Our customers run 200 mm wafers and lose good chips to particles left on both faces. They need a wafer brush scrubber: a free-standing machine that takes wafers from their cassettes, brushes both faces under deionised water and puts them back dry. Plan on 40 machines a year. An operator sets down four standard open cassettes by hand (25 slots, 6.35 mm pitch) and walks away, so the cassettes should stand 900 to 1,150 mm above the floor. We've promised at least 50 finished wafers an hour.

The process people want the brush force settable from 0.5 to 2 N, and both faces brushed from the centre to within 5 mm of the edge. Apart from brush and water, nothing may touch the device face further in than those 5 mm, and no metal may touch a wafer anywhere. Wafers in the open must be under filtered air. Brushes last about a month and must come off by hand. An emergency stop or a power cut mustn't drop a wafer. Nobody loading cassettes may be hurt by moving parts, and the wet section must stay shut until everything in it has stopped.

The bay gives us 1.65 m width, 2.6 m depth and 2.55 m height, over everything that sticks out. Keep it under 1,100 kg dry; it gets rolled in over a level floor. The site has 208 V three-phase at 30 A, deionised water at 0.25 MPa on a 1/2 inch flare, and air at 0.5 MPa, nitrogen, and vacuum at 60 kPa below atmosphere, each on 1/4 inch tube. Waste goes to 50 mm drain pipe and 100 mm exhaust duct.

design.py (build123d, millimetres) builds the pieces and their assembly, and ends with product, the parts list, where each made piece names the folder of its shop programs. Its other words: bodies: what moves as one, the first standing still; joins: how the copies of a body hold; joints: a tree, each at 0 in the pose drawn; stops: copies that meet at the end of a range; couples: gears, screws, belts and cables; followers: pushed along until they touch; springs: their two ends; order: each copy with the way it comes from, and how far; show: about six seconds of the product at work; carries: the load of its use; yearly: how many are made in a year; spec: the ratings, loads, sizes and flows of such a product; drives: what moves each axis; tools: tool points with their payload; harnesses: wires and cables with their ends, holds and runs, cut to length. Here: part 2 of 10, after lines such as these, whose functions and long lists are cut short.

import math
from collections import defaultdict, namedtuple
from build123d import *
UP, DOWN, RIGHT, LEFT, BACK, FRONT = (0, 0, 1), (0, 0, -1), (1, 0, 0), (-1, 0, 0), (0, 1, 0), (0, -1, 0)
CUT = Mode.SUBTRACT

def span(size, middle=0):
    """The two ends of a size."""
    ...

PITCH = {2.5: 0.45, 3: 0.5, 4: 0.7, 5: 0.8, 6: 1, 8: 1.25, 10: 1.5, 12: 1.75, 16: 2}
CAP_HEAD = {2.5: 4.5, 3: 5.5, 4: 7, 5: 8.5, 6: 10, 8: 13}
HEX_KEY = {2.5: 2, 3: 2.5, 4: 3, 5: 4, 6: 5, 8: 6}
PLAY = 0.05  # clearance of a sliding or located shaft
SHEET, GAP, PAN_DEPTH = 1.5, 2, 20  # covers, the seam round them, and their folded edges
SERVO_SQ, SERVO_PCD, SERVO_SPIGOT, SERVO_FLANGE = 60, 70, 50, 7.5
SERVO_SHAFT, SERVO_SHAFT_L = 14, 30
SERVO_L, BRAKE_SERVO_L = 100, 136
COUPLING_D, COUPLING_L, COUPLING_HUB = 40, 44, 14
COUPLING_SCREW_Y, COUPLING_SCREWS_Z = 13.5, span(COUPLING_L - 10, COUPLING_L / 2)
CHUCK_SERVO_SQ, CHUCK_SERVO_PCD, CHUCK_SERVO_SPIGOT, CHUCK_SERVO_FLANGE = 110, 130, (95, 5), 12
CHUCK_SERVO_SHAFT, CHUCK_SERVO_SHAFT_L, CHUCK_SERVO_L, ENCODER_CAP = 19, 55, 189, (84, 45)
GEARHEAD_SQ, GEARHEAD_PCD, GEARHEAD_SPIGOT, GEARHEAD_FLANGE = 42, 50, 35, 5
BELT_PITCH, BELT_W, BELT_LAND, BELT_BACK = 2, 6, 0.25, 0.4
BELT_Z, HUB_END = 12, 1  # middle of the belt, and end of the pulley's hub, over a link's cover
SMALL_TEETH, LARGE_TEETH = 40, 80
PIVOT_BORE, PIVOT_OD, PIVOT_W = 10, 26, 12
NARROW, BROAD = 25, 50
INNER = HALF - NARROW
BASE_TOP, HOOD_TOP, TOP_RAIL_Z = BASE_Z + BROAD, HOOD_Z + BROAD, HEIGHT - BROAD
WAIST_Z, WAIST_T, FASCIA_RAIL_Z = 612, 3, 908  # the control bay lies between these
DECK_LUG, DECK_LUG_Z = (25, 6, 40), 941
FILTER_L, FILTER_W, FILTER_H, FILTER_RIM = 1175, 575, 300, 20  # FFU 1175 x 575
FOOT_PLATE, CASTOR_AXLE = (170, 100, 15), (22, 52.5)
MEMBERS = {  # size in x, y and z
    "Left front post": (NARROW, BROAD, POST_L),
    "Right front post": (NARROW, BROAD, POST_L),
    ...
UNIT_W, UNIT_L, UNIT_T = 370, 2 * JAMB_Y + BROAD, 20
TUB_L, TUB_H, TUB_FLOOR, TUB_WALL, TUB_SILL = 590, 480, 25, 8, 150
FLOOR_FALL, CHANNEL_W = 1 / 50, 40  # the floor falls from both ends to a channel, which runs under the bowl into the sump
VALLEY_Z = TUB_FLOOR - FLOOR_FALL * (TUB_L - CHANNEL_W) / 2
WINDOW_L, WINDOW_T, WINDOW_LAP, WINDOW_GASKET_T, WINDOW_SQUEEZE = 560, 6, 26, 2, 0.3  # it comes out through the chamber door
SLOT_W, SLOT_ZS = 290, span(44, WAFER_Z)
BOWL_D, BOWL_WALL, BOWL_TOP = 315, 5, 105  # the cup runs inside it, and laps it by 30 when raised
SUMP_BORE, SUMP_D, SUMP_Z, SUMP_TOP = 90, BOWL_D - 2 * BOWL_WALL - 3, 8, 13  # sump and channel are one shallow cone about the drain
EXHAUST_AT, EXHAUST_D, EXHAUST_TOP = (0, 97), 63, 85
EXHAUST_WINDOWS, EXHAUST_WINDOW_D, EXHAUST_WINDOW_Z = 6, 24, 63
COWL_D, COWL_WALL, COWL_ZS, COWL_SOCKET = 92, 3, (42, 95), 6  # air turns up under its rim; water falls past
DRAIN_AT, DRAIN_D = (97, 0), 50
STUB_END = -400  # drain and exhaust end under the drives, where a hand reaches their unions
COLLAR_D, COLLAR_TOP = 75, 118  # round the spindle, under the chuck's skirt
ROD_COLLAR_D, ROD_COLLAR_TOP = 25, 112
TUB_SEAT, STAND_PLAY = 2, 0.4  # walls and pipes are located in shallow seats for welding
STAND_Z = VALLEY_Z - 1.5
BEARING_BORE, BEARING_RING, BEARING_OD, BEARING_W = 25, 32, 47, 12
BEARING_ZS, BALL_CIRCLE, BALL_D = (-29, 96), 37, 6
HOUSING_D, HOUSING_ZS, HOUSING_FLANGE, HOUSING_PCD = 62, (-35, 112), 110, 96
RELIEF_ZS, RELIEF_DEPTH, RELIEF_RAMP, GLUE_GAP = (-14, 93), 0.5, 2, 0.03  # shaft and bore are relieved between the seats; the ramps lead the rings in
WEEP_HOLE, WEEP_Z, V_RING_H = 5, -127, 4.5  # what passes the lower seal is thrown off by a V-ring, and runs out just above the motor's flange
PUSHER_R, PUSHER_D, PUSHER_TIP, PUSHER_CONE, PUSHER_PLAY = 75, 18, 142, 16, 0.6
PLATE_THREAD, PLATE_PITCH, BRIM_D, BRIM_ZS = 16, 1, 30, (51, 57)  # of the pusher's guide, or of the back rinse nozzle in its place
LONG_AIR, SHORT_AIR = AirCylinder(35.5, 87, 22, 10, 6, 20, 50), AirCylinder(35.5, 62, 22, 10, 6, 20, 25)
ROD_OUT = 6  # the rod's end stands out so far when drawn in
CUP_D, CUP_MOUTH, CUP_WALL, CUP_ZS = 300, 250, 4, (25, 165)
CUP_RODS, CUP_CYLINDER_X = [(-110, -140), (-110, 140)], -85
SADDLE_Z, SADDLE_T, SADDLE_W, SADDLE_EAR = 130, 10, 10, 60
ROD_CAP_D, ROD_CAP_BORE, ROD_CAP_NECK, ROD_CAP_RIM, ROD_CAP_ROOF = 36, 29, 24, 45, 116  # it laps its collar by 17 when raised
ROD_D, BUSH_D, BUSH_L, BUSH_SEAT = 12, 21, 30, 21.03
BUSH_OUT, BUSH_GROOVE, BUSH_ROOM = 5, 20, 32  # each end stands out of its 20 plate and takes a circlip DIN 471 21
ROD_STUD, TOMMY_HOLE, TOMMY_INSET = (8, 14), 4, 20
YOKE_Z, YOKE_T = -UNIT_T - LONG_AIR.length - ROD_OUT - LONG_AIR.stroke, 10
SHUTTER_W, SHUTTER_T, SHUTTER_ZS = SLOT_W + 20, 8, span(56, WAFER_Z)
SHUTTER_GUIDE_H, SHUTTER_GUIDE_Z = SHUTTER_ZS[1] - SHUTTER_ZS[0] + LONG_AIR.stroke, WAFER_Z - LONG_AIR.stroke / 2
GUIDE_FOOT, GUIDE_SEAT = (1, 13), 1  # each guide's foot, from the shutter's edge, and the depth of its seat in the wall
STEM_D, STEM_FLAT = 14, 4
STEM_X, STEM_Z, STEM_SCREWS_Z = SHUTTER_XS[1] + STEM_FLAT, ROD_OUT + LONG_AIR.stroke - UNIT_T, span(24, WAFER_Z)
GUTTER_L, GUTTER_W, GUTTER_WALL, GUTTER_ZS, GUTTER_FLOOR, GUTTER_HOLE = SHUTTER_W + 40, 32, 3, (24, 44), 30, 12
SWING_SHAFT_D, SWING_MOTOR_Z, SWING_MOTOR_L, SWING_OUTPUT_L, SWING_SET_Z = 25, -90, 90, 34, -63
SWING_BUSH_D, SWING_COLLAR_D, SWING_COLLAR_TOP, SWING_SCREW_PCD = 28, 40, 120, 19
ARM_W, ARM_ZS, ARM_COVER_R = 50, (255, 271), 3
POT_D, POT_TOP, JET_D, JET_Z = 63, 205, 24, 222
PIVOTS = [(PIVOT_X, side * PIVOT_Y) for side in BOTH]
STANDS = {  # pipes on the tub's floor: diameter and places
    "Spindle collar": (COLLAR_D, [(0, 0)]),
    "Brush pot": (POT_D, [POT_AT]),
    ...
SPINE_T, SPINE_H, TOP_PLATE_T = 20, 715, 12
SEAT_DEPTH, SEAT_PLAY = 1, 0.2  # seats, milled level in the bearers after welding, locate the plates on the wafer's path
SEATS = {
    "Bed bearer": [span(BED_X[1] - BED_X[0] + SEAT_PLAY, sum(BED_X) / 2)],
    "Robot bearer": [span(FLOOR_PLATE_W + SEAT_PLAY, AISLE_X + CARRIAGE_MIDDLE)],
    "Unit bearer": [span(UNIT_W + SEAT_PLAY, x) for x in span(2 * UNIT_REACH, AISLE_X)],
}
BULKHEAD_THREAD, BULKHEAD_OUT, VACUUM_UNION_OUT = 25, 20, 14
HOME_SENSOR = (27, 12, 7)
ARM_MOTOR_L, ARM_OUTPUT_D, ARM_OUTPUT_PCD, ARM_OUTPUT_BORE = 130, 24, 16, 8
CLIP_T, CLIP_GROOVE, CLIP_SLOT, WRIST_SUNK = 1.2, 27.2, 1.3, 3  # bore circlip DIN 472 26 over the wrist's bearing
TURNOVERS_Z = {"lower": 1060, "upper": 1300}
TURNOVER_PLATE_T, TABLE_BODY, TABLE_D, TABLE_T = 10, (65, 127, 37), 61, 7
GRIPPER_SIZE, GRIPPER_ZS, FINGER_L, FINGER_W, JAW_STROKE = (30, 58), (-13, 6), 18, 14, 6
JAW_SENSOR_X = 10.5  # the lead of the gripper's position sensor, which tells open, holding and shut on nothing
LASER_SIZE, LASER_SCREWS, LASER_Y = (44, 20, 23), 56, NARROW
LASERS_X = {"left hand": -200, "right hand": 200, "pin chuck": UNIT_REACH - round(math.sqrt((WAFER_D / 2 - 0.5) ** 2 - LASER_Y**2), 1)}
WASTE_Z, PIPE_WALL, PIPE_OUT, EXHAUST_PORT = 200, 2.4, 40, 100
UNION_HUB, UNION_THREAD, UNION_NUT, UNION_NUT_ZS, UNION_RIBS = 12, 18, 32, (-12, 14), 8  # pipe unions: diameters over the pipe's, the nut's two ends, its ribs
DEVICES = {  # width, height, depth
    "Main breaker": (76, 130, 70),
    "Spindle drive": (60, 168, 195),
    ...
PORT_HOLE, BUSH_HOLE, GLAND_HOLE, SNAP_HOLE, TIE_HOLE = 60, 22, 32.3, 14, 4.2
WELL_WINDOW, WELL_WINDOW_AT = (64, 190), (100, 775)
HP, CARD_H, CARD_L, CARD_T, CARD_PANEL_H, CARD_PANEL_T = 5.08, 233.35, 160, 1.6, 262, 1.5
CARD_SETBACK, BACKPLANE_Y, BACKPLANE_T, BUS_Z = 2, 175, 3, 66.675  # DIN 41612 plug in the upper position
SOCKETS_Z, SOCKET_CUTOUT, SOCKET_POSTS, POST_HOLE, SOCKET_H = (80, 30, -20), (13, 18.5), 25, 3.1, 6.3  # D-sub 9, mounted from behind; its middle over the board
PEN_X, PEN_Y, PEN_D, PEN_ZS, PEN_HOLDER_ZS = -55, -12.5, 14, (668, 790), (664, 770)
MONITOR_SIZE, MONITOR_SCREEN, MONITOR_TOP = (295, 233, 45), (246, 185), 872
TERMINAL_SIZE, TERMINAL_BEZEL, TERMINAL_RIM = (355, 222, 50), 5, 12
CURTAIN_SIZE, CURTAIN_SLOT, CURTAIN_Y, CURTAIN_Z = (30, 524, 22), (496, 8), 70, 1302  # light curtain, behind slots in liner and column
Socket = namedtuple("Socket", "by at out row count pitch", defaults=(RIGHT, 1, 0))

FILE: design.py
PLUGS = {  # width, height (0 if round), how far it goes in and stands out
    "D-sub 9": (31.1, 15, 6, 34),
    "D-sub 15": (39.4, 15, 6, 34),
    "D-sub 25": (53.2, 15, 6, 34),
    "M23 19": (21, 0, 12, 64),
    "BNC": (14, 0, 8, 28),
    "SMA": (8, 0, 4, 14),
    "M8 3": (8, 0, 7, 30),
    "M8 4": (8, 0, 7, 30),
    "M8 6": (8, 0, 7, 30),
    "push-pull 12": (9, 0, 10, 34),
    **{f"Micro-Fit 2x{n}": (3 * n + 0.9, 6.9, 6, 8) for n in (2, 3, 4, 6, 8)},
    **{f"Mini-Fit 2x{n}": (max(4.2 * n + 1.2, 9.6), 9.6, 9, 11) for n in (1, 2, 3, 9)},
    **{f"pluggable 5.08 {n}": (5.08 * n, 15, 8, 10) for n in (2, 3, 4, 7)},
    **{f"JST PH {n}": (2 * n + 1.8, 4.5, 4.5, 2.4) for n in (2, 3, 4, 5)},
}


def terminals(piece, way, count, pitch, depth=30, x=0):
    """A row of screw terminals on the top or the bottom of a rail device."""
    return Socket("ferrule", (x, way[1] * DEVICES[piece][1] / 2, depth), way, RIGHT, count, pitch)


def servo_sockets(length, power):
    return {use: Socket(by, (0, SERVO_SQ / 2 + 6, z), BACK) for use, by, z in (("motor", power, -length / 2), ("encoder", "Micro-Fit 2x2", 25 - length))}


DRIVE_END, ISLAND_END, AIR_UNIT_END, BREAKER_END = (DEVICES[piece][1] / 2 - 14 for piece in ("Spindle drive", "Valve island", "Air service unit", "Main breaker"))
GENERATOR_END, REGULATOR_END, FLOWMETER_END, VALVE_END = (DEVICES[piece][1] / 2 - 14 for piece in ("Jet generator", "Water regulator", "Flowmeter bank", "Water valve bank"))
INLET_END, SEPARATOR_END = (DEVICES[piece][1] / 2 - 14 for piece in ("Water inlet valve", "Water separator"))
GAS_MAIN = (6.35, 4.2)  # tube 1/4 inch
WATER_MAIN, WATER_LINES = (12.7, 9.5), ("rinse", "pot", "jet", "back rinse")  # PFA tube 1/2 inch; the pin chuck leaves no room for a back rinse
UNIT_WATER = {"front side": WATER_LINES, "back side": WATER_LINES[:3]}
WATER_WAYS = {use: 45 * k - 135 for k, use in enumerate(f"{unit} {line}" for unit, lines in UNIT_WATER.items() for line in lines)}  # x of each flowmeter and its valve
DRIVE_POWER = {
    **{use: Socket("pluggable 5.08 7", (0, DRIVE_END, z), BACK) for use, z in (("supply", 70), ("onward", 35))},
    "earth": Socket("ferrule", (22, DRIVE_END, 100), BACK, pitch=7),
}
ISLAND_PORTS = ["blade", *[f"{unit} {use}" for unit in TURNOVERS_Z for use in ("over", "back", "release")], *WATER_WAYS]
UNIT_CYLINDERS = {"front side": ("cup", "shutter"), "back side": ("cup", "shutter", "pusher")}
UNIT_PORTS = [f"{unit} {use}" for unit, cylinders in UNIT_CYLINDERS.items() for use in ("chuck", *[f"{cylinder} {way}" for cylinder in cylinders for way in ("in", "out")])]
ISLAND_INPUTS = ["leak", *TURNOVERS_Z, *[f"{unit} {cylinder}" for unit, cylinders in UNIT_CYLINDERS.items() for cylinder in cylinders]]
STEPPERS = ("brush lift", "brush swing", "brush spin", "jet swing")
SOCKETS = {
    "Main breaker": {use: Socket("ferrule", (0, way[1] * BREAKER_END, 35), way, RIGHT, 3, 22) for use, way in (("in", BACK), ("out", FRONT))},
    "Branch breakers": {
        "in": terminals("Branch breakers", BACK, 3, 17.5),
        "drives": terminals("Branch breakers", FRONT, 3, 17.5, x=-35),
        "others": terminals("Branch breakers", FRONT, 4, 17.5, x=26.25),
    },
    "Contactor": {"in": terminals("Contactor", BACK, 3, 14), "coil": terminals("Contactor", BACK, 4, 10, 60), "out": terminals("Contactor", FRONT, 3, 14)},
    "Safety relay": {
        use: terminals("Safety relay", way, count, 5, depth, x)
        for use, way, count, depth, x in (
            ("supply", BACK, 4, 30, 10),
            ("doors", BACK, 4, 76, 10),
            ("valves", BACK, 2, 45, 10),
            ("locks", BACK, 4, 60, 10),
            ("standstill", FRONT, 3, 45, 10),
            ("out", FRONT, 3, 30, 10),
            ("stops", FRONT, 4, 60, 10),
            ("halt", FRONT, 3, 30, -12),
            ("reset", FRONT, 2, 45, -12),
            ("curtain", FRONT, 4, 60, -12),
        )
    },
    "Earth bar": {use: Socket("ferrule", (0, y, DEVICES["Earth bar"][2]), UP, BACK, count, 11) for use, y, count in (("mains", 55, 1), ("bonds", 33, 2), ("fans", 11, 1), ("plate", -30, 6))},
    "Braking resistor": {"lead": Socket("lead", (0, 20, DEVICES["Braking resistor"][2]), UP)},
    "Fan relay": {"in": terminals("Fan relay", FRONT, 2, 5.5), "coil": terminals("Fan relay", FRONT, 2, 5.5, 60), "out": terminals("Fan relay", BACK, 2, 5.5, 67)},
    "Power supply": {"in": terminals("Power supply", FRONT, 3, 9.5), "out": terminals("Power supply", BACK, 3, 9.5)},
    "Terminal strip": {
        **{use: terminals("Terminal strip", BACK, count, 5.2, 25, x) for use, count, x in (("returns", 11, -48), ("feeds", 9, 8), ("signals", 7, 54))},
        **{use: terminals("Terminal strip", FRONT, 4, 5.2, 25, x) for use, x in (("rack", -54), ("front stop", -18), ("side stop", 18), ("status", 54))},
        **{use: terminals("Terminal strip", way, count, 5.2, 13, x) for use, way, count, x in (("guards", BACK, 6, 54), ("reset", FRONT, 2, 0), ("curtain", FRONT, 4, 36))},
    },
    "Stepper driver": {
        "supply": Socket("pluggable 5.08 3", (0, 60, 35), BACK),
        "command": Socket("D-sub 15", (0, -60, 60), FRONT),
        **{use: Socket("Micro-Fit 2x4", (17 * k - 25.5, -60, 35), FRONT) for k, use in enumerate(STEPPERS)},
    },
    "Spindle drive": {
        **DRIVE_POWER,
        "command": Socket("D-sub 15", (0, -DRIVE_END, 95), FRONT),
        "outputs": Socket("Micro-Fit 2x2", (0, DRIVE_END, 100), BACK),
        "resistor": Socket("pluggable 5.08 3", (-10, -DRIVE_END, 55), FRONT),
        **{f"{unit} motor": Socket("pluggable 5.08 4", (x, -DRIVE_END, 135), FRONT) for unit, x in zip(UNIT_CYLINDERS, span(28))},
        **{f"{unit} encoder": Socket("Micro-Fit 2x2", (x, -DRIVE_END, 165), FRONT) for unit, x in zip(UNIT_CYLINDERS, span(28))},
    },
    "Robot amplifier": {
        **DRIVE_POWER,
        "command": Socket("D-sub 15", (-38, -DRIVE_END, 95), FRONT),
        "track motor": Socket("pluggable 5.08 4", (5, -DRIVE_END, 95), FRONT),
        "halt": Socket("Micro-Fit 2x2", (0, DRIVE_END, 100), BACK),
        "track encoder": Socket("D-sub 9", (42, -DRIVE_END, 95), FRONT),
        "motors": Socket("Mini-Fit 2x9", (-36, -DRIVE_END, 155), FRONT),
        "signals": Socket("D-sub 25", (30, -DRIVE_END, 155), FRONT),
    },
    "Valve island": {
        "command": Socket("D-sub 15", (-152, -ISLAND_END, 20), FRONT),
        **{use: Socket("M8 3", (x, 0, 35), UP) for use, x in (("supply", -170), ("dump", 170))},
        "water inlet": Socket("fitting", (-88, -ISLAND_END, 10), FRONT, pitch=4),
        **{use: Socket("M8 4", (-160 + 14 * k, ISLAND_END, 20), BACK) for k, use in enumerate(LASERS_X)},
        **{use: Socket("M8 6" if use in TURNOVERS_Z else "M8 4", (-120 + 14 * k, -ISLAND_END, 26), FRONT) for k, use in enumerate(ISLAND_INPUTS)},
        **{f"{unit} leak": Socket("M8 4", (-120 + 14 * k, -ISLAND_END, 10), FRONT) for k, unit in enumerate(UNIT_CYLINDERS)},
        **{use: Socket("fitting", (-6 + 10 * k, -ISLAND_END, 26), FRONT, pitch=4) for k, use in enumerate(ISLAND_PORTS)},
        **{use: Socket("fitting", (-75 + 12 * k + 18 * (k > 5), -ISLAND_END, 10), FRONT, pitch=6 if use.endswith("chuck") else 4) for k, use in enumerate(UNIT_PORTS)},
        **{use: Socket("fitting", (x, -ISLAND_END, 20), FRONT, pitch=GAS_MAIN[0]) for use, x in (("air", 138), ("nitrogen", 153), ("vacuum", 168))},
    },
    "Air service unit": {
        **{use: Socket("fitting", (x, way[1] * AIR_UNIT_END, 25), way, pitch=GAS_MAIN[0]) for gas, x in (("air", -32), ("nitrogen", 32)) for use, way in ((gas, FRONT), (gas + " out", BACK))},
        "dump": Socket("M8 3", (50, -45, 50), UP),
    },
    "Gas union": {"inside": Socket("fitting", (0, 0, -30), DOWN, pitch=GAS_MAIN[0])},
    "Leak sensor": {"lead": Socket("lead", (-16, 0, 6), LEFT, BACK)},
    "Earth stud": {use: Socket("ring M6", (0, 0, 8), way, UP) for use, way in (("up", BACK), ("down", FRONT))},  # one ring a stud, turned either way
    "Filter unit": {use: Socket("Mini-Fit 2x2", (400, way[1] * 45, FILTER_H - 15), way) for use, way in (("in", BACK), ("onward", FRONT))},
    **{piece: {"contacts": Socket("ferrule", (0, NARROW + 20, -20), BACK, RIGHT, count, 6)} for piece, count in (("Door switch", 4), ("Door lock", 6))},
    "Servo motor": servo_sockets(SERVO_L, "Micro-Fit 2x3"),
    "Brake servo motor": servo_sockets(BRAKE_SERVO_L, "Micro-Fit 2x3"),
    "Chuck servo motor": {"motor": Socket("Mini-Fit 2x2", (0, CHUCK_SERVO_SQ / 2 + 10, -100), BACK), "encoder": Socket("Micro-Fit 2x2", (0, ENCODER_CAP[0] / 2 + 6, 16 - CHUCK_SERVO_L), BACK)},
    **{
        f"{kind} cylinder": {use: Socket(by, (0, -size.width / 2, z), FRONT, pitch=4 * (by == "fitting")) for use, by, z in (("in", "fitting", -6), ("switches", "lead", -size.length / 2), ("out", "fitting", 7 - size.length))}
        for kind, size in (("Long", LONG_AIR), ("Short", SHORT_AIR))
    },
    "Water fitting": {"tube": Socket("fitting", (0, 0, 18), UP)},
    "Jet nozzle": {"tube": Socket("fitting", (0, 0, ARM_ZS[1] + 38), UP, pitch=6), "plug": Socket("SMA", (-JET_D / 2 - 5, 0, ARM_ZS[1] + 16), LEFT, BACK)},
    "Jet generator": {
        "supply": Socket("pluggable 5.08 7", (25, -GENERATOR_END, 25), FRONT),
        "enable": Socket("Micro-Fit 2x2", (-35, -GENERATOR_END, 25), FRONT),
        "earth": Socket("ferrule", (45, -GENERATOR_END, 55), FRONT, pitch=7),
        **{unit: Socket("BNC", (x, -GENERATOR_END, 135), FRONT) for unit, x in zip(UNIT_CYLINDERS, span(30, -25))},
    },
    "Water union": {"inside": Socket("fitting", (0, 0, -30), DOWN, pitch=WATER_MAIN[0])},
    "Water regulator": {use: Socket("fitting", (0, way[1] * REGULATOR_END, 28), way, pitch=WATER_MAIN[0]) for use, way in (("in", FRONT), ("out", BACK))},
    "Water filter": {use: Socket("fitting", (x, DEVICES["Water filter"][1] / 2 - 20, 55), BACK, pitch=WATER_MAIN[0]) for use, x in (("in", -20), ("out", 20))},
    "Water inlet valve": {
        **{use: Socket("fitting", (0, way[1] * INLET_END, 28), way, pitch=WATER_MAIN[0]) for use, way in (("in", FRONT), ("out", BACK))},
        "pilot": Socket("fitting", (0, 20, 90), UP, pitch=4),
    },
    "Water separator": {use: Socket("fitting", (x, SEPARATOR_END, 37), BACK, pitch=6) for use, x in (("in", 12), ("out", -12))},
    "Flowmeter bank": {
        "in": Socket("fitting", (140, -FLOWMETER_END, 13), FRONT, pitch=WATER_MAIN[0]),
        "switches": Socket("M8 4", (-160, 50, 25), UP),
        **{use: Socket("fitting", (x, FLOWMETER_END, 13), BACK, pitch=6) for use, x in WATER_WAYS.items()},
    },
    "Water valve bank": {
        f"{line} {use}": Socket("fitting", (x, way[1] * VALVE_END, z), way, pitch=tube)
        for line, x in WATER_WAYS.items()
        for use, way, z, tube in (("in", FRONT, 20, 6), ("out", BACK, 20, 6), ("pilot", UP, DEVICES["Water valve bank"][2], 4))
    },
    "Swing gearmotor": {"lead": Socket("lead", (14, 0, -SWING_MOTOR_L), DOWN, BACK)},
    "Lead motor": {"lead": Socket("lead", (21, 0, -35), RIGHT, BACK)},
    "Brush motor": {"plug": Socket("JST PH 4", (-14, 0, -26), LEFT, BACK)},
    "Home sensor": {"lead": Socket("lead", (-HOME_SENSOR[0] / 2, 0, HOME_SENSOR[2] / 2), LEFT, BACK)},
    "Robot socket": {"plug": Socket("M23 19", (0, 0, BULKHEAD_OUT), UP), "inside": Socket("solder", (0, 0, -SPINE_T), DOWN, pitch=1.1)},
    "Vacuum union": {"plug": Socket("fitting", (0, 0, VACUUM_UNION_OUT), UP, pitch=4), "inside": Socket("fitting", (0, 0, -SPINE_T - 4), DOWN, pitch=4)},
    "Turn actuator": {"plug": Socket("Micro-Fit 2x4", (22, 0, -75), DOWN, BACK)},
    "Arm gearmotor": {"plug": Socket("Micro-Fit 2x4", (13, 0, -ARM_MOTOR_L), DOWN, BACK)},
    "Hose barb": {"tip": Socket("fitting", (0, 0, 3), UP)},
    "Rotary actuator": {
        **{use: Socket("fitting", (-TABLE_BODY[0] / 2, y, 18), LEFT, BACK, pitch=4) for use, y in (("over", -30), ("back", -10), ("release", 10))},
        "switches": Socket("M8 6", (-TABLE_BODY[0] / 2, 36, 18), LEFT, BACK),
    },
    "Rotary table": {"release": Socket("fitting", (0, 0, TABLE_BODY[2] + TABLE_T), UP, pitch=4), "jaws": Socket("JST PH 3", (JAW_SENSOR_X, 0, TABLE_BODY[2] + TABLE_T), UP, BACK)},
    "Gripper": {"release": Socket("fitting", (0, GRIPPER_SIZE[1] / 2, 0), BACK, pitch=4), "jaws": Socket("lead", (JAW_SENSOR_X, GRIPPER_SIZE[1] / 2, 0), BACK)},
    "Control card": {"left": Socket("push-pull 12", (-7, -3, 108), FRONT), "right": Socket("push-pull 12", (7, -3, 96), FRONT)},
    "Backplane": {use: Socket(by, (x, -156, BACKPLANE_T + 12), UP) for use, by, x in (("fuses", "Mini-Fit 2x3", 85), ("supply", "Mini-Fit 2x2", 120), ("terminal", "Mini-Fit 2x1", 150))},
    "Fuse holder": {"tabs": Socket("spade 2.8", (0, 0, -32), DOWN, RIGHT, 2, 6)},
    "Serial board": {f"J{k}": Socket("D-sub 9", (-6, z, CARD_T + SOCKET_H), LEFT, BACK) for k, z in enumerate(SOCKETS_Z, 2)},
    "Sensor board": {
        **{ref: Socket("D-sub 15", (x, -26, CARD_T + 12), UP) for ref, x in (("J1", -42), ("J2", 42))},
        **{ref: Socket(f"Micro-Fit 2x{n}", (x, 32, CARD_T + 10), UP) for ref, n, x in (("J3", 3, -58), ("J4", 6, -24), ("J5", 8, 18), ("J6", 4, 56))},
    },
    "Monitor case": {"video": Socket("D-sub 15", (WELL_WINDOW_AT[0], 80, -MONITOR_SIZE[2]), DOWN)},
    "Terminal case": {
        "serial": Socket("D-sub 9", (WELL_WINDOW_AT[0] - 12, 70, -TERMINAL_SIZE[2]), DOWN, BACK),
        "supply": Socket("pluggable 5.08 2", (WELL_WINDOW_AT[0] + 16, 70, -TERMINAL_SIZE[2]), DOWN),
    },
    "Stop contacts": {"contacts": Socket("ferrule", (0, 0, -45), DOWN, RIGHT, 4, 8)},
    "Button contacts": {"contacts": Socket("ferrule", (0, 0, -45), DOWN, RIGHT, 2, 8)},
    "Light curtain": {"link": Socket("M8 4", (0, CURTAIN_SIZE[1] / 2, CURTAIN_SIZE[2] / 2), BACK), "outputs": Socket("M8 4", (0, 110 - CURTAIN_SIZE[1] / 2, CURTAIN_SIZE[2]), UP)},
    "Laser sensor": {"lead": Socket("lead", (0, LASER_SIZE[1] / 2, LASER_SIZE[2] / 2), BACK)},
    "Light pen": {"lead": Socket("lead", (0, 0, PEN_ZS[1] - PEN_HOLDER_ZS[1]), UP)},
    "Cassette sensor": {"plug": Socket("M8 3", (0, 0, -30), DOWN)},
    "Wafer sensor": {"plug": Socket("JST PH 3", (0, 0, 0), DOWN)},
    "Filter gauge": {"plug": Socket("JST PH 3", (0, 0, 0), DOWN)},
    "Tower base": {"plug": Socket("JST PH 5", (0, 0, 0), DOWN)},
    "Fan switch": {"plug": Socket("JST PH 2", (0, 0, 0), DOWN)},
    "Earth socket": {"tab": Socket("spade 2.8", (0, 3, -10), DOWN)},
}


# ---------------------------------------------------------------- Features shared by the pieces

# One hole of a screwed joint, in its piece's coordinates: from "at" along "way". With a pitch it is tapped.
ScrewHole = namedtuple("ScrewHole", "at way d depth pitch")
HOLES = defaultdict(set)


def polar(radius, angle):
    return radius * math.cos(math.radians(angle)), radius * math.sin(math.radians(angle))


def bolt_circle(diameter, count, z=0, start=45, centre=(0, 0)):
    spots = [polar(diameter / 2, start + k * 360 / count) for k in range(count)]
    return [(centre[0] + x, centre[1] + y, z) for x, y in spots]


def grid(xs, ys):
    return [(x, y) for x in xs for y in ys]


def facing(point, way, x_way=None):
    """A place at a point, with its z axis along a way."""
    return Location(Plane(origin=point, z_dir=way, x_dir=x_way))


def block(xs, ys, zs, radius=0, mode=Mode.ADD):
    """A pad or pocket between two x, two y and two z, with its upright corners rounded."""
    with BuildSketch(Plane.XY.offset(min(zs))) as plan:
        with Locations((sum(xs) / 2, sum(ys) / 2)):
            Rectangle(abs(xs[1] - xs[0]), abs(ys[1] - ys[0]))
        if radius:
            fillet(plan.vertices(), radius)
    extrude(plan.sketch, abs(zs[1] - zs[0]), mode=mode)


def boss(diameter, zs, spots=((0, 0),), mode=Mode.ADD):
    """Upright round bosses or bores between two z."""
    with Locations(*[(spot[0], spot[1], sum(zs) / 2) for spot in spots]):
        Cylinder(diameter / 2, abs(zs[1] - zs[0]), mode=mode)


def cross_boss(diameter, point, way, length, mode=Mode.ADD):
    """A round boss or bore from a point along any way."""
    with Locations(facing(point, way)):
        Cylinder(diameter / 2, length, align=(Align.CENTER, Align.CENTER, Align.MIN), mode=mode)


def prism(corners, zs, radius=0, mode=Mode.ADD):
    """An outline of straight edges, extruded between two z."""
    with BuildSketch(Plane.XY.offset(zs[0])) as plan:
        Polygon(*corners, align=None)
        if radius:
            fillet(plan.vertices(), radius)
    extrude(plan.sketch, zs[1] - zs[0], dir=UP, mode=mode)


def hexagon(flats, zs, mode=Mode.ADD):
    prism([polar(flats / math.sqrt(3), 60 * k) for k in range(6)], zs, mode=mode)


def obround(length, width, zs, mode=Mode.ADD):
    """A pad or pocket with round ends about the origin and about x = length."""
    with BuildSketch(Plane.XY.offset(zs[0])) as plan:
        with Locations((length / 2, 0)):
            SlotCenterToCenter(length, width)
    extrude(plan.sketch, zs[1] - zs[0], mode=mode)


def turned(*profile, arc=360, mode=Mode.ADD):
    """A closed profile of (diameter, z), revolved about z."""
    with BuildSketch(Plane.XZ) as section:
        Polygon(*[(d / 2, z) for d, z in profile], align=None)
    revolve(section.sketch, Axis.Z, arc, mode=mode)


def stepped(z, *steps, bore=0):
    """A turned shaft or sleeve from z upward; each step is (diameter, z at its top)."""
    profile = [(bore, z)]
    for diameter, top in steps:
        profile += [(diameter, z), (diameter, top)]
        z = top
    turned(*profile, (bore, z))


def ring_groove(inner, outer, zs):
    turned((inner, zs[0]), (outer, zs[0]), (outer, zs[1]), (inner, zs[1]), mode=CUT)


def drilled(d, zs):
    """A blind hole up the axis, with the drill's point beyond its depth."""
    turned((0, zs[0]), (d, zs[0]), (d, zs[1]), (0, zs[1] + 0.3 * d), mode=CUT)


def stud_end(d, length, pitch=None):
    """A turned thread below z = 0, with its relief and its chamfer."""
    pitch = pitch or PITCH[d]
    root = d - 1.5 * pitch
    turned((0, -length), (root, -length), (d, 0.75 * pitch - length), (d, -2 * pitch), (root, -2 * pitch), (root, 0), (0, 0))


def folded(corners, thickness, plane, length):
    """Sheet folded along a line of corners, inside radius one thickness; the metal lies left of the line."""
    points = [Vector(corner) for corner in corners]
    radii = [thickness * (2 if (b - a).cross(c - b).Z > 0 else 1) for a, b, c in zip(points, points[1:], points[2:])]
    normals = [Vector(UP).cross((b - a).normalized()) for a, b in zip(points, points[1:])]
    mitres = [normals[0], *[(m + n) / (1 + m.dot(n)) for m, n in zip(normals, normals[1:])], normals[-1]]
    far = [point + mitre * thickness for point, mitre in zip(points, mitres)]
    with BuildSketch(plane) as section:
        Polygon(*points, *reversed(far), align=None)
        for near_corner, far_corner, radius in zip(points[1:], far[1:], radii):
            fillet(section.vertices().sort_by_distance(near_corner)[0], radius)
            fillet(section.vertices().sort_by_distance(far_corner)[0], 3 * thickness - radius)
    extrude(section.sketch, length, dir=plane.z_dir)


def pan(width, height, depth=PAN_DEPTH, thickness=SHEET):
    """A panel with four edges folded back and relieved corners: face on y = 0, standing on z = 0, centred in x."""
    relief = 2 * thickness + 0.5
    folded([(-width / 2, depth), (-width / 2, 0), (width / 2, 0), (width / 2, depth)], thickness, Plane.XY.offset(relief), height - 2 * relief)
    folded([(depth, height), (0, height), (0, 0), (depth, 0)], thickness, Plane.YZ.offset(relief - width / 2), width - 2 * relief)


def pulley_radius(teeth):
    """Over the tips of the teeth."""
    return teeth * BELT_PITCH / (2 * math.pi) - BELT_LAND


def pulley_teeth(teeth, zs):
    tip, step = pulley_radius(teeth), 360 / teeth
    tooth = ((tip - 0.75, -0.25), (tip, -0.17), (tip, 0.17), (tip - 0.75, 0.25))
    prism([polar(radius, (k + part) * step) for k in range(teeth) for radius, part in tooth], zs)


def belt_lead_in(teeth, top):
    """A taper on the teeth's free ends."""
    tips = 2 * pulley_radius(teeth)
    turned((tips - 2, top), (tips + 1, top - 1.5), (tips + 1, top), mode=CUT)


def screw_holes(piece):
    """The clearance holes, counterbores and tapped holes of every screwed joint of a piece."""
    drills = []
    for hole in sorted(HOLES[piece]):
        drills.append(Solid.make_cylinder(hole.d / 2, hole.depth, Plane(hole.at, z_dir=hole.way)))
    if drills:
        add(drills, mode=CUT)


def sockets(piece):
    """The recesses of a bought unit's sockets, and the mouths of its terminals and push-in fittings."""
    for socket in SOCKETS[piece].values():
        sizes = {**PLUGS, "ferrule": (min(0.7 * socket.pitch, 7), 0, 6), "fitting": (socket.pitch, 0, 3.5)}
        width, height, depth = sizes.get(socket.by, (0, 0, 0))[:3]
        if width:
            with BuildSketch(Plane(socket.at, socket.row, socket.out)) as mouths, GridLocations(socket.pitch, 0, socket.count, 1):
                for inset, mode in ((0, Mode.ADD), (4, CUT))[: 1 + (socket.by in PLUGS and (height or width) > 6)]:
                    Rectangle(width - inset, height - inset, mode=mode) if height else Circle((width - inset) / 2, mode=mode)
            extrude(mouths.sketch, -depth, mode=CUT)


# ---------------------------------------------------------------- Standard parts


def make_cap_screw(d, length):
    with BuildPart() as screw:
        head = CAP_HEAD[d]
        turned((0, -length), (d, -length), (d, 0), (head, 0), (head, 0.9 * d), (0.9 * head, d), (0, d))
        hexagon(HEX_KEY[d], (0.45 * d, d), CUT)
    return screw.part


def make_button_screw(d, length):
    with BuildPart() as screw:
        turned((0, -length), (d, -length), (d, 0), (1.9 * d, 0), (1.75 * d, 0.22 * d), (0.85 * d, 0.55 * d), (0, 0.55 * d))
        hexagon(0.62 * d, (0.2 * d, 0.55 * d), CUT)
    return screw.part


def make_set_screw(d, length):
    with BuildPart() as screw:
        turned((0, -length), (0.76 * d, -length), (d, 0.12 * d - length), (d, 0), (0, 0))
        hexagon(d / 2, (-d / 2, 0), CUT)
    return screw.part


def nut(d, flats, height):
    with BuildPart() as part:
        hexagon(flats, (0, height))
        boss(d, (0, height), mode=CUT)
    return part.part


def make_nut_m6():
    return nut(6, 10, 5.2)


def sleeve(bore, outside, length):
    with BuildPart() as part:
        stepped(0, (outside, length), bore=bore)
    return part.part


def o_ring(bore, cord):
    with BuildPart() as ring:
        Torus((bore + cord) / 2, cord / 2)
    return ring.part


def make_slinger_ring():
    """A V-ring of form A, stretched on its shaft, with the lip down."""
    shaft = SERVO_SHAFT
    bore, back, root = shaft - 1.5, shaft + 5, 1.6
    with BuildPart() as ring:
        turned((bore, root), (back, 0), (back + 1, 0), (shaft + 2, root), (back, root), (back, V_RING_H), (bore, V_RING_H))
    return ring.part


def snap_skirt(hole, sheet):
    """Four barbed tongues under a flange at z = 0."""
    end = -sheet - 4
    with BuildPart() as skirt:
        turned((hole - 2, end), (hole - 1, end), (hole + 1, -sheet), (hole, -sheet), (hole, 0), (hole - 2, 0))
        with PolarLocations(hole / 2, 4):
            Box(4, 1.5, -2 * end, mode=CUT)
    return skirt.part


def cable_gland(bore, sheet):
    with BuildPart() as gland:
        stepped(0, (36, 16), (42, 42))
        fillet(gland.edges().sort_by(Axis.Z)[-1], 8)
        hexagon(40, (0, 7))
        boss(bore, (0, 42), mode=CUT)
        add(snap_skirt(GLAND_HOLE, sheet))
    return gland.part


def snap_bush(hole):
    """Lines a hole in sheet up to 2 thick."""
    with BuildPart() as bush:
        turned((hole - 4, -6), (hole - 1, -6), (hole + 1, -2), (hole, -2), (hole, 0), (hole + 5, 0), (hole + 5, 2), (hole - 2, 2), (hole - 4, 1))
    return bush.part


def make_cable_port():
    return snap_bush(PORT_HOLE)


def make_cable_bush():
    return snap_bush(BUSH_HOLE)


def servo_case(piece, length):
    """Flange on z = 0, body below it, plugs toward +y."""
    with BuildPart() as case:
        block(span(SERVO_SQ), span(SERVO_SQ), (17 - length, 0), 4)
        boss(11, (-length, -SERVO_FLANGE), bolt_circle(SERVO_PCD, 4), CUT)
        with Locations((0, 0, -SERVO_FLANGE - length / 2)), PolarLocations(SERVO_PCD / 2 + 6, 4, 45):
            Box(12, 20, length, mode=CUT)
        block(span(SERVO_SQ - 20), span(SERVO_SQ - 4), (-length, 17 - length), 4)  # encoder cover
        boss(SERVO_SPIGOT, (0, 3))
        for z in (-0.5 * length, 25 - length):
            block(span(18), span(12, SERVO_SQ / 2), span(11, z))
        boss(5.5, (-SERVO_FLANGE, 0), bolt_circle(SERVO_PCD, 4), CUT)
        boss(SERVO_SHAFT + 0.1, (-70, 3), mode=CUT)
        sockets(piece)
    return case.part


def make_servo_motor():
    return servo_case("Servo motor", SERVO_L)


def make_servo_shaft():
    with BuildPart() as shaft:
        boss(SERVO_SHAFT, (-69.9, SERVO_SHAFT_L))
    return shaft.part


def coupling(far_bore, motor_bore=SERVO_SHAFT):
    """The motor's hub stands on z = 0."""
    with BuildPart() as part:
        stepped(0, (COUPLING_D, COUPLING_HUB), (COUPLING_D - 4, COUPLING_L - COUPLING_HUB), (COUPLING_D, COUPLING_L), bore=far_bore)
        boss(motor_bore, (0, COUPLING_HUB), mode=CUT)
        boss(COUPLING_D - 10, (COUPLING_HUB, COUPLING_L - COUPLING_HUB), mode=CUT)
        for z in COUPLING_SCREWS_Z:
            block(span(1), (0, COUPLING_D), span(10, z), mode=CUT)  # slit of the clamp hub
            cross_boss(6.4, (8, COUPLING_SCREW_Y, z), RIGHT, COUPLING_D, CUT)
            cross_boss(6, (8, COUPLING_SCREW_Y, z), RIGHT, 4)  # head of its screw
    return part.part


def gearmotor_case(piece, length, output, quill):
    """Flange on z = 0, gearhead and motor below it; the output's hollow quill passes through both."""
    with BuildPart() as case:
        block(span(GEARHEAD_SQ), span(GEARHEAD_SQ), (-length, -GEARHEAD_FLANGE))
        chamfer(case.edges().filter_by(Axis.Z), 11.5)
        block(span(GEARHEAD_SQ), span(GEARHEAD_SQ), (-GEARHEAD_FLANGE, 0), 2)
        boss(GEARHEAD_SPIGOT, (0, 4))
        boss(3.4, (-GEARHEAD_FLANGE, 0), bolt_circle(GEARHEAD_PCD, 4), CUT)
        boss(output + 0.1, (-30, 4), mode=CUT)
        boss(quill + 0.1, (-length, 0), mode=CUT)
        sockets(piece)
    return case.part


def make_pivot_bearing_outer():
    return sleeve(15.05, PIVOT_OD, PIVOT_W)


def make_pivot_bearing_inner():
    return sleeve(PIVOT_BORE, 15, PIVOT_W)


def driven_pulley(piece, teeth):
    """Hub with its set screw below; the nose above the flange bears on the bearing's inner ring."""
    with BuildPart() as pulley:
        boss(20, (HUB_END, BELT_Z - 4))
        pulley_teeth(teeth, span(8, BELT_Z))
        stepped(BELT_Z + 4, (2 * pulley_radius(teeth) + 3, BELT_Z + 5), (13, BELT_Z + 8))
        boss(PIVOT_BORE + PLAY, (0, BELT_Z + 8), mode=CUT)
        screw_holes(piece)
    return pulley.part


def make_small_pulley():
    return driven_pulley("Small pulley", SMALL_TEETH)


def belt(first, second, centres):
    """An endless belt round a pulley at the origin and one on +x. Its teeth are left off"""
    with BuildPart() as loop:
        for grow, mode in ((BELT_LAND + BELT_BACK, Mode.ADD), (0, CUT)):
            near, far = pulley_radius(first) + grow, pulley_radius(second) + grow
            leave = math.degrees(math.acos((near - far) / centres))
            (x0, y0), (x1, y1) = polar(near, leave), polar(far, leave)
            with BuildSketch():
                with BuildLine():
                    ThreePointArc((x0, y0), (-near, 0), (x0, -y0))
                    Line((x0, -y0), (centres + x1, -y1))
                    ThreePointArc((centres + x1, -y1), (centres + far, 0), (centres + x1, y1))
                    Line((centres + x1, y1), (x0, y0))
                make_face()
            extrude(amount=BELT_W / 2, both=True, mode=mode)
    return loop.part


# ---------------------------------------------------------------- Frames


def tube_wall(piece):
    return {"Waist angle": WAIST_T, "Deck lug": DECK_LUG[1], "Unit prop": 3}.get(piece, 6 if piece.endswith("bearer") else 2)


def frame_tube(piece):
    """A sawn and drilled length of tube about its own middle."""
    size = MEMBERS[piece]
    length = max(size)
    along = (Axis.X, Axis.Y, Axis.Z)[size.index(length)]
    wall = tube_wall(piece)
    with BuildPart() as tube:
        Box(*size)
        fillet(tube.edges().filter_by(along), wall + 1)
        with BuildPart(mode=CUT) as bore:
            Box(*[side if side == length else side - 2 * wall for side in size])
            fillet(bore.edges().filter_by(along), 1)
        for xs in SEATS.get(piece, ()):
            block(xs, span(BROAD), (BROAD / 2 - SEAT_DEPTH, BROAD), mode=CUT)
        screw_holes(piece)
    return tube.part


def make_left_front_post():
    return frame_tube("Left front post")


def make_right_front_post():
    return frame_tube("Right front post")


def make_indexer_rear_post():
    return frame_tube("Indexer rear post")


def make_joint_post():
    return frame_tube("Joint post")


def make_rear_post():
    return frame_tube("Rear post")


def make_indexer_edge_rail():
    return frame_tube("Indexer edge rail")


def make_indexer_seam_rail():
    return frame_tube("Indexer seam rail")


def make_window_post():
    return frame_tube("Window post")


def make_window_bar():
    return frame_tube("Window bar")


def make_front_sill():
    return frame_tube("Front sill")


def make_fascia_rail():
    return frame_tube("Fascia rail")


def make_deck_rail():
    return frame_tube("Deck rail")


def make_strip_rail():
    return frame_tube("Strip rail")


def make_sensor_beam():
    return frame_tube("Sensor beam")


def make_hood_rail():
    return frame_tube("Hood rail")


def make_top_rail():
    return frame_tube("Top rail")


def make_cross_rail():
    return frame_tube("Cross rail")


def make_rack_bearer():
    return frame_tube("Rack bearer")


def make_bed_bearer():
    return frame_tube("Bed bearer")


def make_robot_bearer():
    return frame_tube("Robot bearer")


def make_unit_bearer():
    return frame_tube("Unit bearer")


def make_unit_prop():
    return frame_tube("Unit prop")


def make_process_base_rail():
    return frame_tube("Process base rail")


def make_process_seam_rail():
    return frame_tube("Process seam rail")


def make_process_top_rail():
    return frame_tube("Process top rail")


def make_jamb():
    return frame_tube("Jamb")


def make_door_sill():
    return frame_tube("Door sill")


def make_short_rail():
    return frame_tube("Short rail")


def make_aisle_post():
    return frame_tube("Aisle post")


def make_left_transom():
    return frame_tube("Left transom")


def make_aisle_transom():
    return frame_tube("Aisle transom")


def make_right_transom():
    return frame_tube("Right transom")


def make_transom_post():
    return frame_tube("Transom post")


def make_rear_mullion():
    return frame_tube("Rear mullion")


def make_waist_angle():
    back, root = -NARROW / 2, WAIST_T - NARROW / 2
    with BuildPart() as angle:
        with BuildSketch(Plane.YZ):
            Polygon((back, back), (-back, back), (-back, root), (root, root), (root, -back), (back, -back), align=None)
        extrude(amount=INNER, both=True)
        screw_holes("Waist angle")
    return angle.part


def make_foot_plate():
    with BuildPart() as plate:
        Box(*FOOT_PLATE)
        screw_holes("Foot plate")
    return plate.part


def make_deck_lug():
    with BuildPart() as lug:
        Box(*DECK_LUG)
        screw_holes("Deck lug")
    return lug.part


def make_levelling_foot():
    """The stud enters its plate at z = 0; the floor lies toward +z."""
    floor = BASE_TOP - FOOT_PLATE[2]
    with BuildPart() as foot:
        turned((0, floor - 115), (16, floor - 115), (16, floor - 26), (30, floor - 24), (80, floor - 5), (80, floor), (0, floor))
        hexagon(24, (floor - 35, floor - 26))
        hexagon(24, (0, 8))  # its lock nut
    return foot.part


def make_castor_fork():
    """The stem enters its plate at z = 0; the floor lies toward +z."""
    with BuildPart() as fork:
        stepped(-FOOT_PLATE[2], (12, 0), (62, 14))
        block(span(50), (-10, 36), (14, 65))
        block(span(42), (-10, 36), (18, 65), mode=CUT)
        cross_boss(10, (-25, *CASTOR_AXLE), RIGHT, 50)
    return fork.part


def make_castor_wheel():
    with BuildPart() as wheel:
        cross_boss(65, (-20.5, *CASTOR_AXLE), RIGHT, 41)
        cross_boss(10.1, (-20.5, *CASTOR_AXLE), RIGHT, 41, CUT)
    return wheel.part


# ---------------------------------------------------------------- Scrub unit: plate, tub, cup and shutter


def unit_bores(zs, housing, rod, swing, pipe_play):
    """What passes through both the plate and the tub's floor."""
    for diameter, spots in (
        (housing, [(0, 0)]),
        (rod, CUP_RODS),
        (swing, PIVOTS),
        (EXHAUST_D + pipe_play, [EXHAUST_AT]),
        (DRAIN_D + pipe_play, [DRAIN_AT]),
    ):
        boss(diameter, zs, spots, CUT)

def make_unit_plate():
    with BuildPart() as plate:
        with BuildSketch() as plan:
            Rectangle(UNIT_W, UNIT_L)
            with Locations((STEM_X, 0)):
                Rectangle(44, 44)  # ear for the shutter's cylinder
            fillet(plan.vertices(), 9)
        extrude(amount=-UNIT_T)
        unit_bores((-UNIT_T, 0), HOUSING_D, BUSH_SEAT, SWING_BUSH_D, UNION_THREAD + 2)
        boss(STEM_D + 2, (-UNIT_T, 0), [(STEM_X, 0)], CUT)
        screw_holes("Unit plate")
    return plate.part


def sump_plan():
    with BuildSketch() as plan:
        Circle(SUMP_D / 2)
        RectangleRounded(UNIT_W - 2 * TUB_WALL - 6, CHANNEL_W, 9)
        Circle(SUMP_BORE / 2, mode=CUT)
    return plan.sketch


def tub_floor_blank():
    """Before its falls are milled."""
    sump = Pos(Z=SUMP_TOP) * sump_plan()
    with BuildPart() as floor:
        block(span(UNIT_W), span(TUB_L), (0, STAND_Z))
        block(span(UNIT_W - 2 * TUB_WALL), span(TUB_L - 2 * TUB_WALL), (0, TUB_FLOOR))
        unit_bores((0, TUB_FLOOR), HOUSING_D + 1, ROD_D + 2, SWING_SHAFT_D + 1, 0.2)
        boss(PUSHER_D + 1, (0, TUB_FLOOR), [(0, -PUSHER_R)], CUT)
        boss(ROD_COLLAR_D + STAND_PLAY, (SUMP_Z - TUB_SEAT, TUB_FLOOR), [(0, -PUSHER_R)], CUT)
        boss(BUSH_ROOM, (0, BUSH_OUT + 1), CUP_RODS, CUT)
        for diameter, spots in STANDS.values():
            boss(diameter + STAND_PLAY, (STAND_Z, TUB_FLOOR), spots, CUT)
        ring_groove(SUMP_BORE, BOWL_D + STAND_PLAY, (STAND_Z, TUB_FLOOR))
        extrude(sump, TUB_FLOOR, mode=CUT)
        screw_holes("Tub floor")
    return floor.part


def make_tub_floor():
    sump, blank = sump_plan(), tub_floor_blank()
    with BuildPart() as funnel:
        with Locations((*DRAIN_AT, SUMP_Z)):
            Cone(DRAIN_D / 2, DRAIN_D / 2 + 6 / FLOOR_FALL, 6, align=(Align.CENTER, Align.CENTER, Align.MIN))
        extrude(sump, TUB_FLOOR, mode=Mode.INTERSECT)
    with BuildPart() as floor:
        add(blank)
        add(funnel.part, mode=CUT)
        with BuildSketch(Plane.YZ) as falls:
            Polygon(*[(y, VALLEY_Z) for y in span(CHANNEL_W)], *[(y, TUB_FLOOR) for y in reversed(span(TUB_L))], align=None)
        extrude(falls.sketch, UNIT_W, both=True, mode=CUT)
    return floor.part


def tub_side(zs):
    """A long wall lying flat on its inner face, rebated for the end walls: y is its height in the unit."""
    block(span(TUB_L), zs, (TUB_SEAT, TUB_WALL))
    block(span(TUB_L - 2 * TUB_WALL), zs, (0, TUB_SEAT))


def make_tub_aisle_wall():
    with BuildPart() as wall:
        tub_side((STAND_Z, TUB_H))
        block(span(SLOT_W), SLOT_ZS, (0, TUB_WALL), 6, CUT)
        for x in span(SHUTTER_W + sum(GUIDE_FOOT)):
            block(span(GUIDE_FOOT[1] - GUIDE_FOOT[0] + STAND_PLAY, x), span(SHUTTER_GUIDE_H + 7, SHUTTER_GUIDE_Z), (TUB_WALL - GUIDE_SEAT, TUB_WALL), 3.5, CUT)
        boss(GUTTER_HOLE, (0, TUB_WALL), [(x, GUTTER_FLOOR + 3) for x in span(GUTTER_L / 2)], CUT)
    return wall.part


def make_tub_end_wall():
    with BuildPart() as wall:
        block(span(UNIT_W - 2 * (TUB_WALL - TUB_SEAT)), (STAND_Z, TUB_H), (0, TUB_WALL))
    return wall.part


def window_opening(zs):
    block(span(WINDOW_L - 2 * WINDOW_LAP), (TUB_SILL, TUB_H + WINDOW_LAP), zs, 6, CUT)


def make_tub_sill():
    """With an upright at each end, it frames the window."""
    with BuildPart() as sill:
        tub_side((STAND_Z, TUB_H))
        window_opening((0, TUB_WALL))
        screw_holes("Tub sill")
    return sill.part


def make_window_gasket():
    with BuildPart() as gasket:
        block(span(WINDOW_L), (TUB_SILL - WINDOW_LAP, TUB_H), (0, WINDOW_GASKET_T))
        window_opening((0, WINDOW_GASKET_T))
        screw_holes("Window gasket")
    return gasket.part


def make_tub_window():
    with BuildPart() as wall:
        block(span(WINDOW_L), (TUB_SILL - WINDOW_LAP, TUB_H), (0, WINDOW_T))
        screw_holes("Tub window")
    return wall.part


def standpipe(diameter, wall, top):
    """A sawn length of pipe that stands on the tub's floor."""
    stepped(0, (diameter, top - STAND_Z), bore=diameter - 2 * wall)


def make_bowl():
    with BuildPart() as bowl:
        standpipe(BOWL_D, BOWL_WALL, BOWL_TOP)
    return bowl.part


def make_spindle_collar():
    with BuildPart() as collar:
        standpipe(COLLAR_D, 4, COLLAR_TOP)
    return collar.part


def make_rod_collar():
    with BuildPart() as collar:
        standpipe(ROD_COLLAR_D, 3, ROD_COLLAR_TOP)
    return collar.part


def make_sump_collar():
    """Round the pusher's guide or the back rinse nozzle, under its brim."""
    return sleeve(ROD_COLLAR_D - 6, ROD_COLLAR_D, BRIM_ZS[0] - 1 - SUMP_Z + TUB_SEAT)


def make_drain_stub():
    return sleeve(DRAIN_D - 2 * PIPE_WALL, DRAIN_D, SUMP_Z - STUB_END)


def make_exhaust_stub():
    with BuildPart() as stub:
        stepped(0, (EXHAUST_D, EXHAUST_TOP - STUB_END), bore=EXHAUST_D - 2 * PIPE_WALL)
        for way in bolt_circle(2, EXHAUST_WINDOWS, start=0):
            cross_boss(EXHAUST_WINDOW_D, (0, 0, EXHAUST_WINDOW_Z - STUB_END), way, EXHAUST_D, CUT)
    return stub.part


def make_exhaust_cowl():
    """It shuts the exhaust's top, and hangs down over its windows."""
    (rim, top), inner, socket, ceiling = COWL_ZS, COWL_D - 2 * COWL_WALL, EXHAUST_D + 0.1, EXHAUST_TOP - COWL_SOCKET
    with BuildPart() as cowl:
        turned((0, EXHAUST_TOP), (socket, EXHAUST_TOP), (socket, ceiling), (inner, ceiling), (inner, rim), (COWL_D, rim), (COWL_D, EXHAUST_TOP), (10, top), (0, top))
    return cowl.part


def make_swing_collar():
    with BuildPart() as collar:
        standpipe(SWING_COLLAR_D, 3, SWING_COLLAR_TOP)
    return collar.part


def make_brush_pot():
    """Fed through the tub's floor, it overflows round the parked brush."""
    with BuildPart() as pot:
        standpipe(POT_D, 3, POT_TOP)
    return pot.part


def make_cup():
    low, high = CUP_ZS
    inner = CUP_D - 2 * CUP_WALL
    with BuildPart() as cup:
        turned((CUP_D, low), (CUP_D, high - 25), (CUP_MOUTH, high), (CUP_MOUTH, high - 6), (inner, high - 27), (inner, low))
    return cup.part


def make_cup_saddle():
    """An arc round the cup's skirt, with an ear for each rod."""
    outside = CUP_D / 2 + SADDLE_W
    with BuildPart() as saddle:
        with BuildSketch() as plan:
            Circle(outside)
            Polygon((0, 0), *[Vector(spot) * 3 for spot in reversed(CUP_RODS)], align=None, mode=Mode.INTERSECT)
            with Locations(*CUP_RODS):
                Circle(SADDLE_EAR / 2)
            Circle(CUP_D / 2, mode=CUT)
            fillet([corner for corner in plan.vertices() if math.isclose(Vector(corner).length, outside, abs_tol=0.01)], 8)
        extrude(amount=SADDLE_T)
        boss(ROD_CAP_NECK, (0, SADDLE_T), CUP_RODS, CUT)
    return saddle.part


def make_rod_cap():
    """A bell over the rod's collar; the rod ends blind in its roof."""
    with BuildPart() as cap:
        stepped(ROD_CAP_RIM, (ROD_CAP_D, SADDLE_Z), (ROD_CAP_NECK - 2 * PLAY, SADDLE_Z + SADDLE_T + 2))
        boss(ROD_CAP_BORE, (ROD_CAP_RIM, ROD_CAP_ROOF), mode=CUT)
        screw_holes("Rod cap")
    return cap.part


def guide_rod(piece, length):
    """Screwed in by its stud, with a tommy bar hole beyond the ball bush's travel."""
    with BuildPart() as rod:
        boss(ROD_D - PLAY, (0, length))
        chamfer(rod.edges().filter_by(GeomType.CIRCLE), 0.5)
        stud_end(*ROD_STUD)
        cross_boss(TOMMY_HOLE, (-ROD_D, 0, length - TOMMY_INSET), RIGHT, 2 * ROD_D, CUT)
        screw_holes(piece)
    return rod.part


def make_cup_rod():
    return guide_rod("Cup rod", ROD_CAP_ROOF - YOKE_Z)


def make_cup_yoke():
    """About the cylinder's rod; its ends are swept back to the cup's rods."""
    back, end, half = CUP_RODS[1][0] - CUP_CYLINDER_X, CUP_RODS[1][1] + 12, 15
    with BuildPart() as yoke:
        prism([(half, 0), (back + half, end), (back - half, end), (-half, 0), (back - half, -end), (back + half, -end)], (-YOKE_T, 0), 8)
        screw_holes("Cup yoke")
    return yoke.part


def make_ball_bush():
    with BuildPart() as bush:
        stepped(0, (BUSH_D, BUSH_L), bore=ROD_D)
        for z in (BUSH_OUT - CLIP_SLOT, BUSH_L - BUSH_OUT):
            ring_groove(BUSH_GROOVE, BUSH_ROOM, (z, z + CLIP_SLOT))
    return bush.part


def make_bush_circlip():
    eyes = [(BUSH_GROOVE / 2 + 1.8, y) for y in span(6)]
    with BuildPart() as clip:
        boss(BUSH_GROOVE + 4.4, (0, CLIP_T), [(-0.5, 0)])
        boss(4.6, (0, CLIP_T), eyes)
        boss(BUSH_GROOVE, (0, CLIP_T), mode=CUT)
        boss(2, (0, CLIP_T), eyes, CUT)
        block((0, BUSH_D), span(2), (0, CLIP_T), mode=CUT)
    return clip.part


def cylinder_body(piece, size):
    """The rod leaves its face at z = 0 upward."""
    with BuildPart() as body:
        block(span(size.width), span(size.width), (-size.length, 0), 3)
        boss(size.piston + 0.1, (-22 - size.stroke, -12), mode=CUT)
        boss(size.rod + 0.1, (-12, 0), mode=CUT)
        sockets(piece)
        screw_holes(piece)
    return body.part


def cylinder_rod(piece, size):
    with BuildPart() as rod:
        stepped(-22, (size.piston, -12), (size.rod, size.stroke + ROD_OUT))
        screw_holes(piece)
    return rod.part


def make_long_cylinder():
    return cylinder_body("Long cylinder", LONG_AIR)


def make_long_cylinder_rod():
    return cylinder_rod("Long cylinder rod", LONG_AIR)


def make_short_cylinder():
    return cylinder_body("Short cylinder", SHORT_AIR)


def make_short_cylinder_rod():
    return cylinder_rod("Short cylinder rod", SHORT_AIR)


def make_shutter():
    with BuildPart() as shutter:
        block(span(SHUTTER_W), span(SHUTTER_ZS[1] - SHUTTER_ZS[0]), (0, SHUTTER_T), 3)
        screw_holes("Shutter")
    return shutter.part


def make_shutter_guide():
    """A rebated strip about the shutter's edge."""
    with BuildPart() as guide:
        block((-7, GUIDE_FOOT[1]), span(SHUTTER_GUIDE_H), (-GUIDE_SEAT, 15 - GUIDE_SEAT))
        block((-7, GUIDE_FOOT[0]), span(SHUTTER_GUIDE_H), (-GUIDE_SEAT, SHUTTER_T + 2), mode=CUT)
    return guide.part


def make_shutter_gutter():
    """Open toward the tub's wall, through which it drains back; the stem passes in a raised collar."""
    wall, top = UNIT_W / 2, GUTTER_ZS[1]
    with BuildPart() as gutter:
        block((wall, wall + GUTTER_W), span(GUTTER_L), GUTTER_ZS)
        block((wall - 10, wall + GUTTER_W - GUTTER_WALL), span(GUTTER_L - 2 * GUTTER_WALL), (GUTTER_FLOOR, top), 4, CUT)
        boss(STEM_D + 4.5, (GUTTER_FLOOR, top), [(STEM_X, 0)])
        boss(STEM_D + 1.5, GUTTER_ZS, [(STEM_X, 0)], CUT)
    return gutter.part


def make_shutter_stem():
    top = SHUTTER_ZS[1] - STEM_Z
    with BuildPart() as stem:
        stud_end(LONG_AIR.thread, 10)
        boss(STEM_D, (0, top))
        block((-STEM_D, -STEM_FLAT), span(STEM_D), (SHUTTER_ZS[0] - STEM_Z, top), mode=CUT)
        screw_holes("Shutter stem")
    return stem.part


# ---------------------------------------------------------------- Spindle and chucks


def relief_line(seat, side):
    """Between the bearing seats, as (diameter, z): into the housing (side 1) or the shaft (side -1)."""
    (low, high), air, floor = RELIEF_ZS, seat - 2 * side * RELIEF_DEPTH, seat + 2 * side * RELIEF_DEPTH
    return [(air, low - RELIEF_RAMP), (floor, low + RELIEF_RAMP), (floor, high - RELIEF_RAMP), (air, high + RELIEF_RAMP)]


def spindle_housing_blank():
    low, high = HOUSING_ZS
    with BuildPart() as housing:
        stepped(low, (HOUSING_FLANGE, -UNIT_T), (HOUSING_D - PLAY, high), bore=BEARING_OD - 5)
        boss(BEARING_OD, (low, BEARING_ZS[1] + BEARING_W), mode=CUT)
        turned((0, low), (BEARING_OD + 1.2, low), (BEARING_OD, low + 1), (0, low + 1), mode=CUT)
        screw_holes("Spindle housing")
    return housing.part
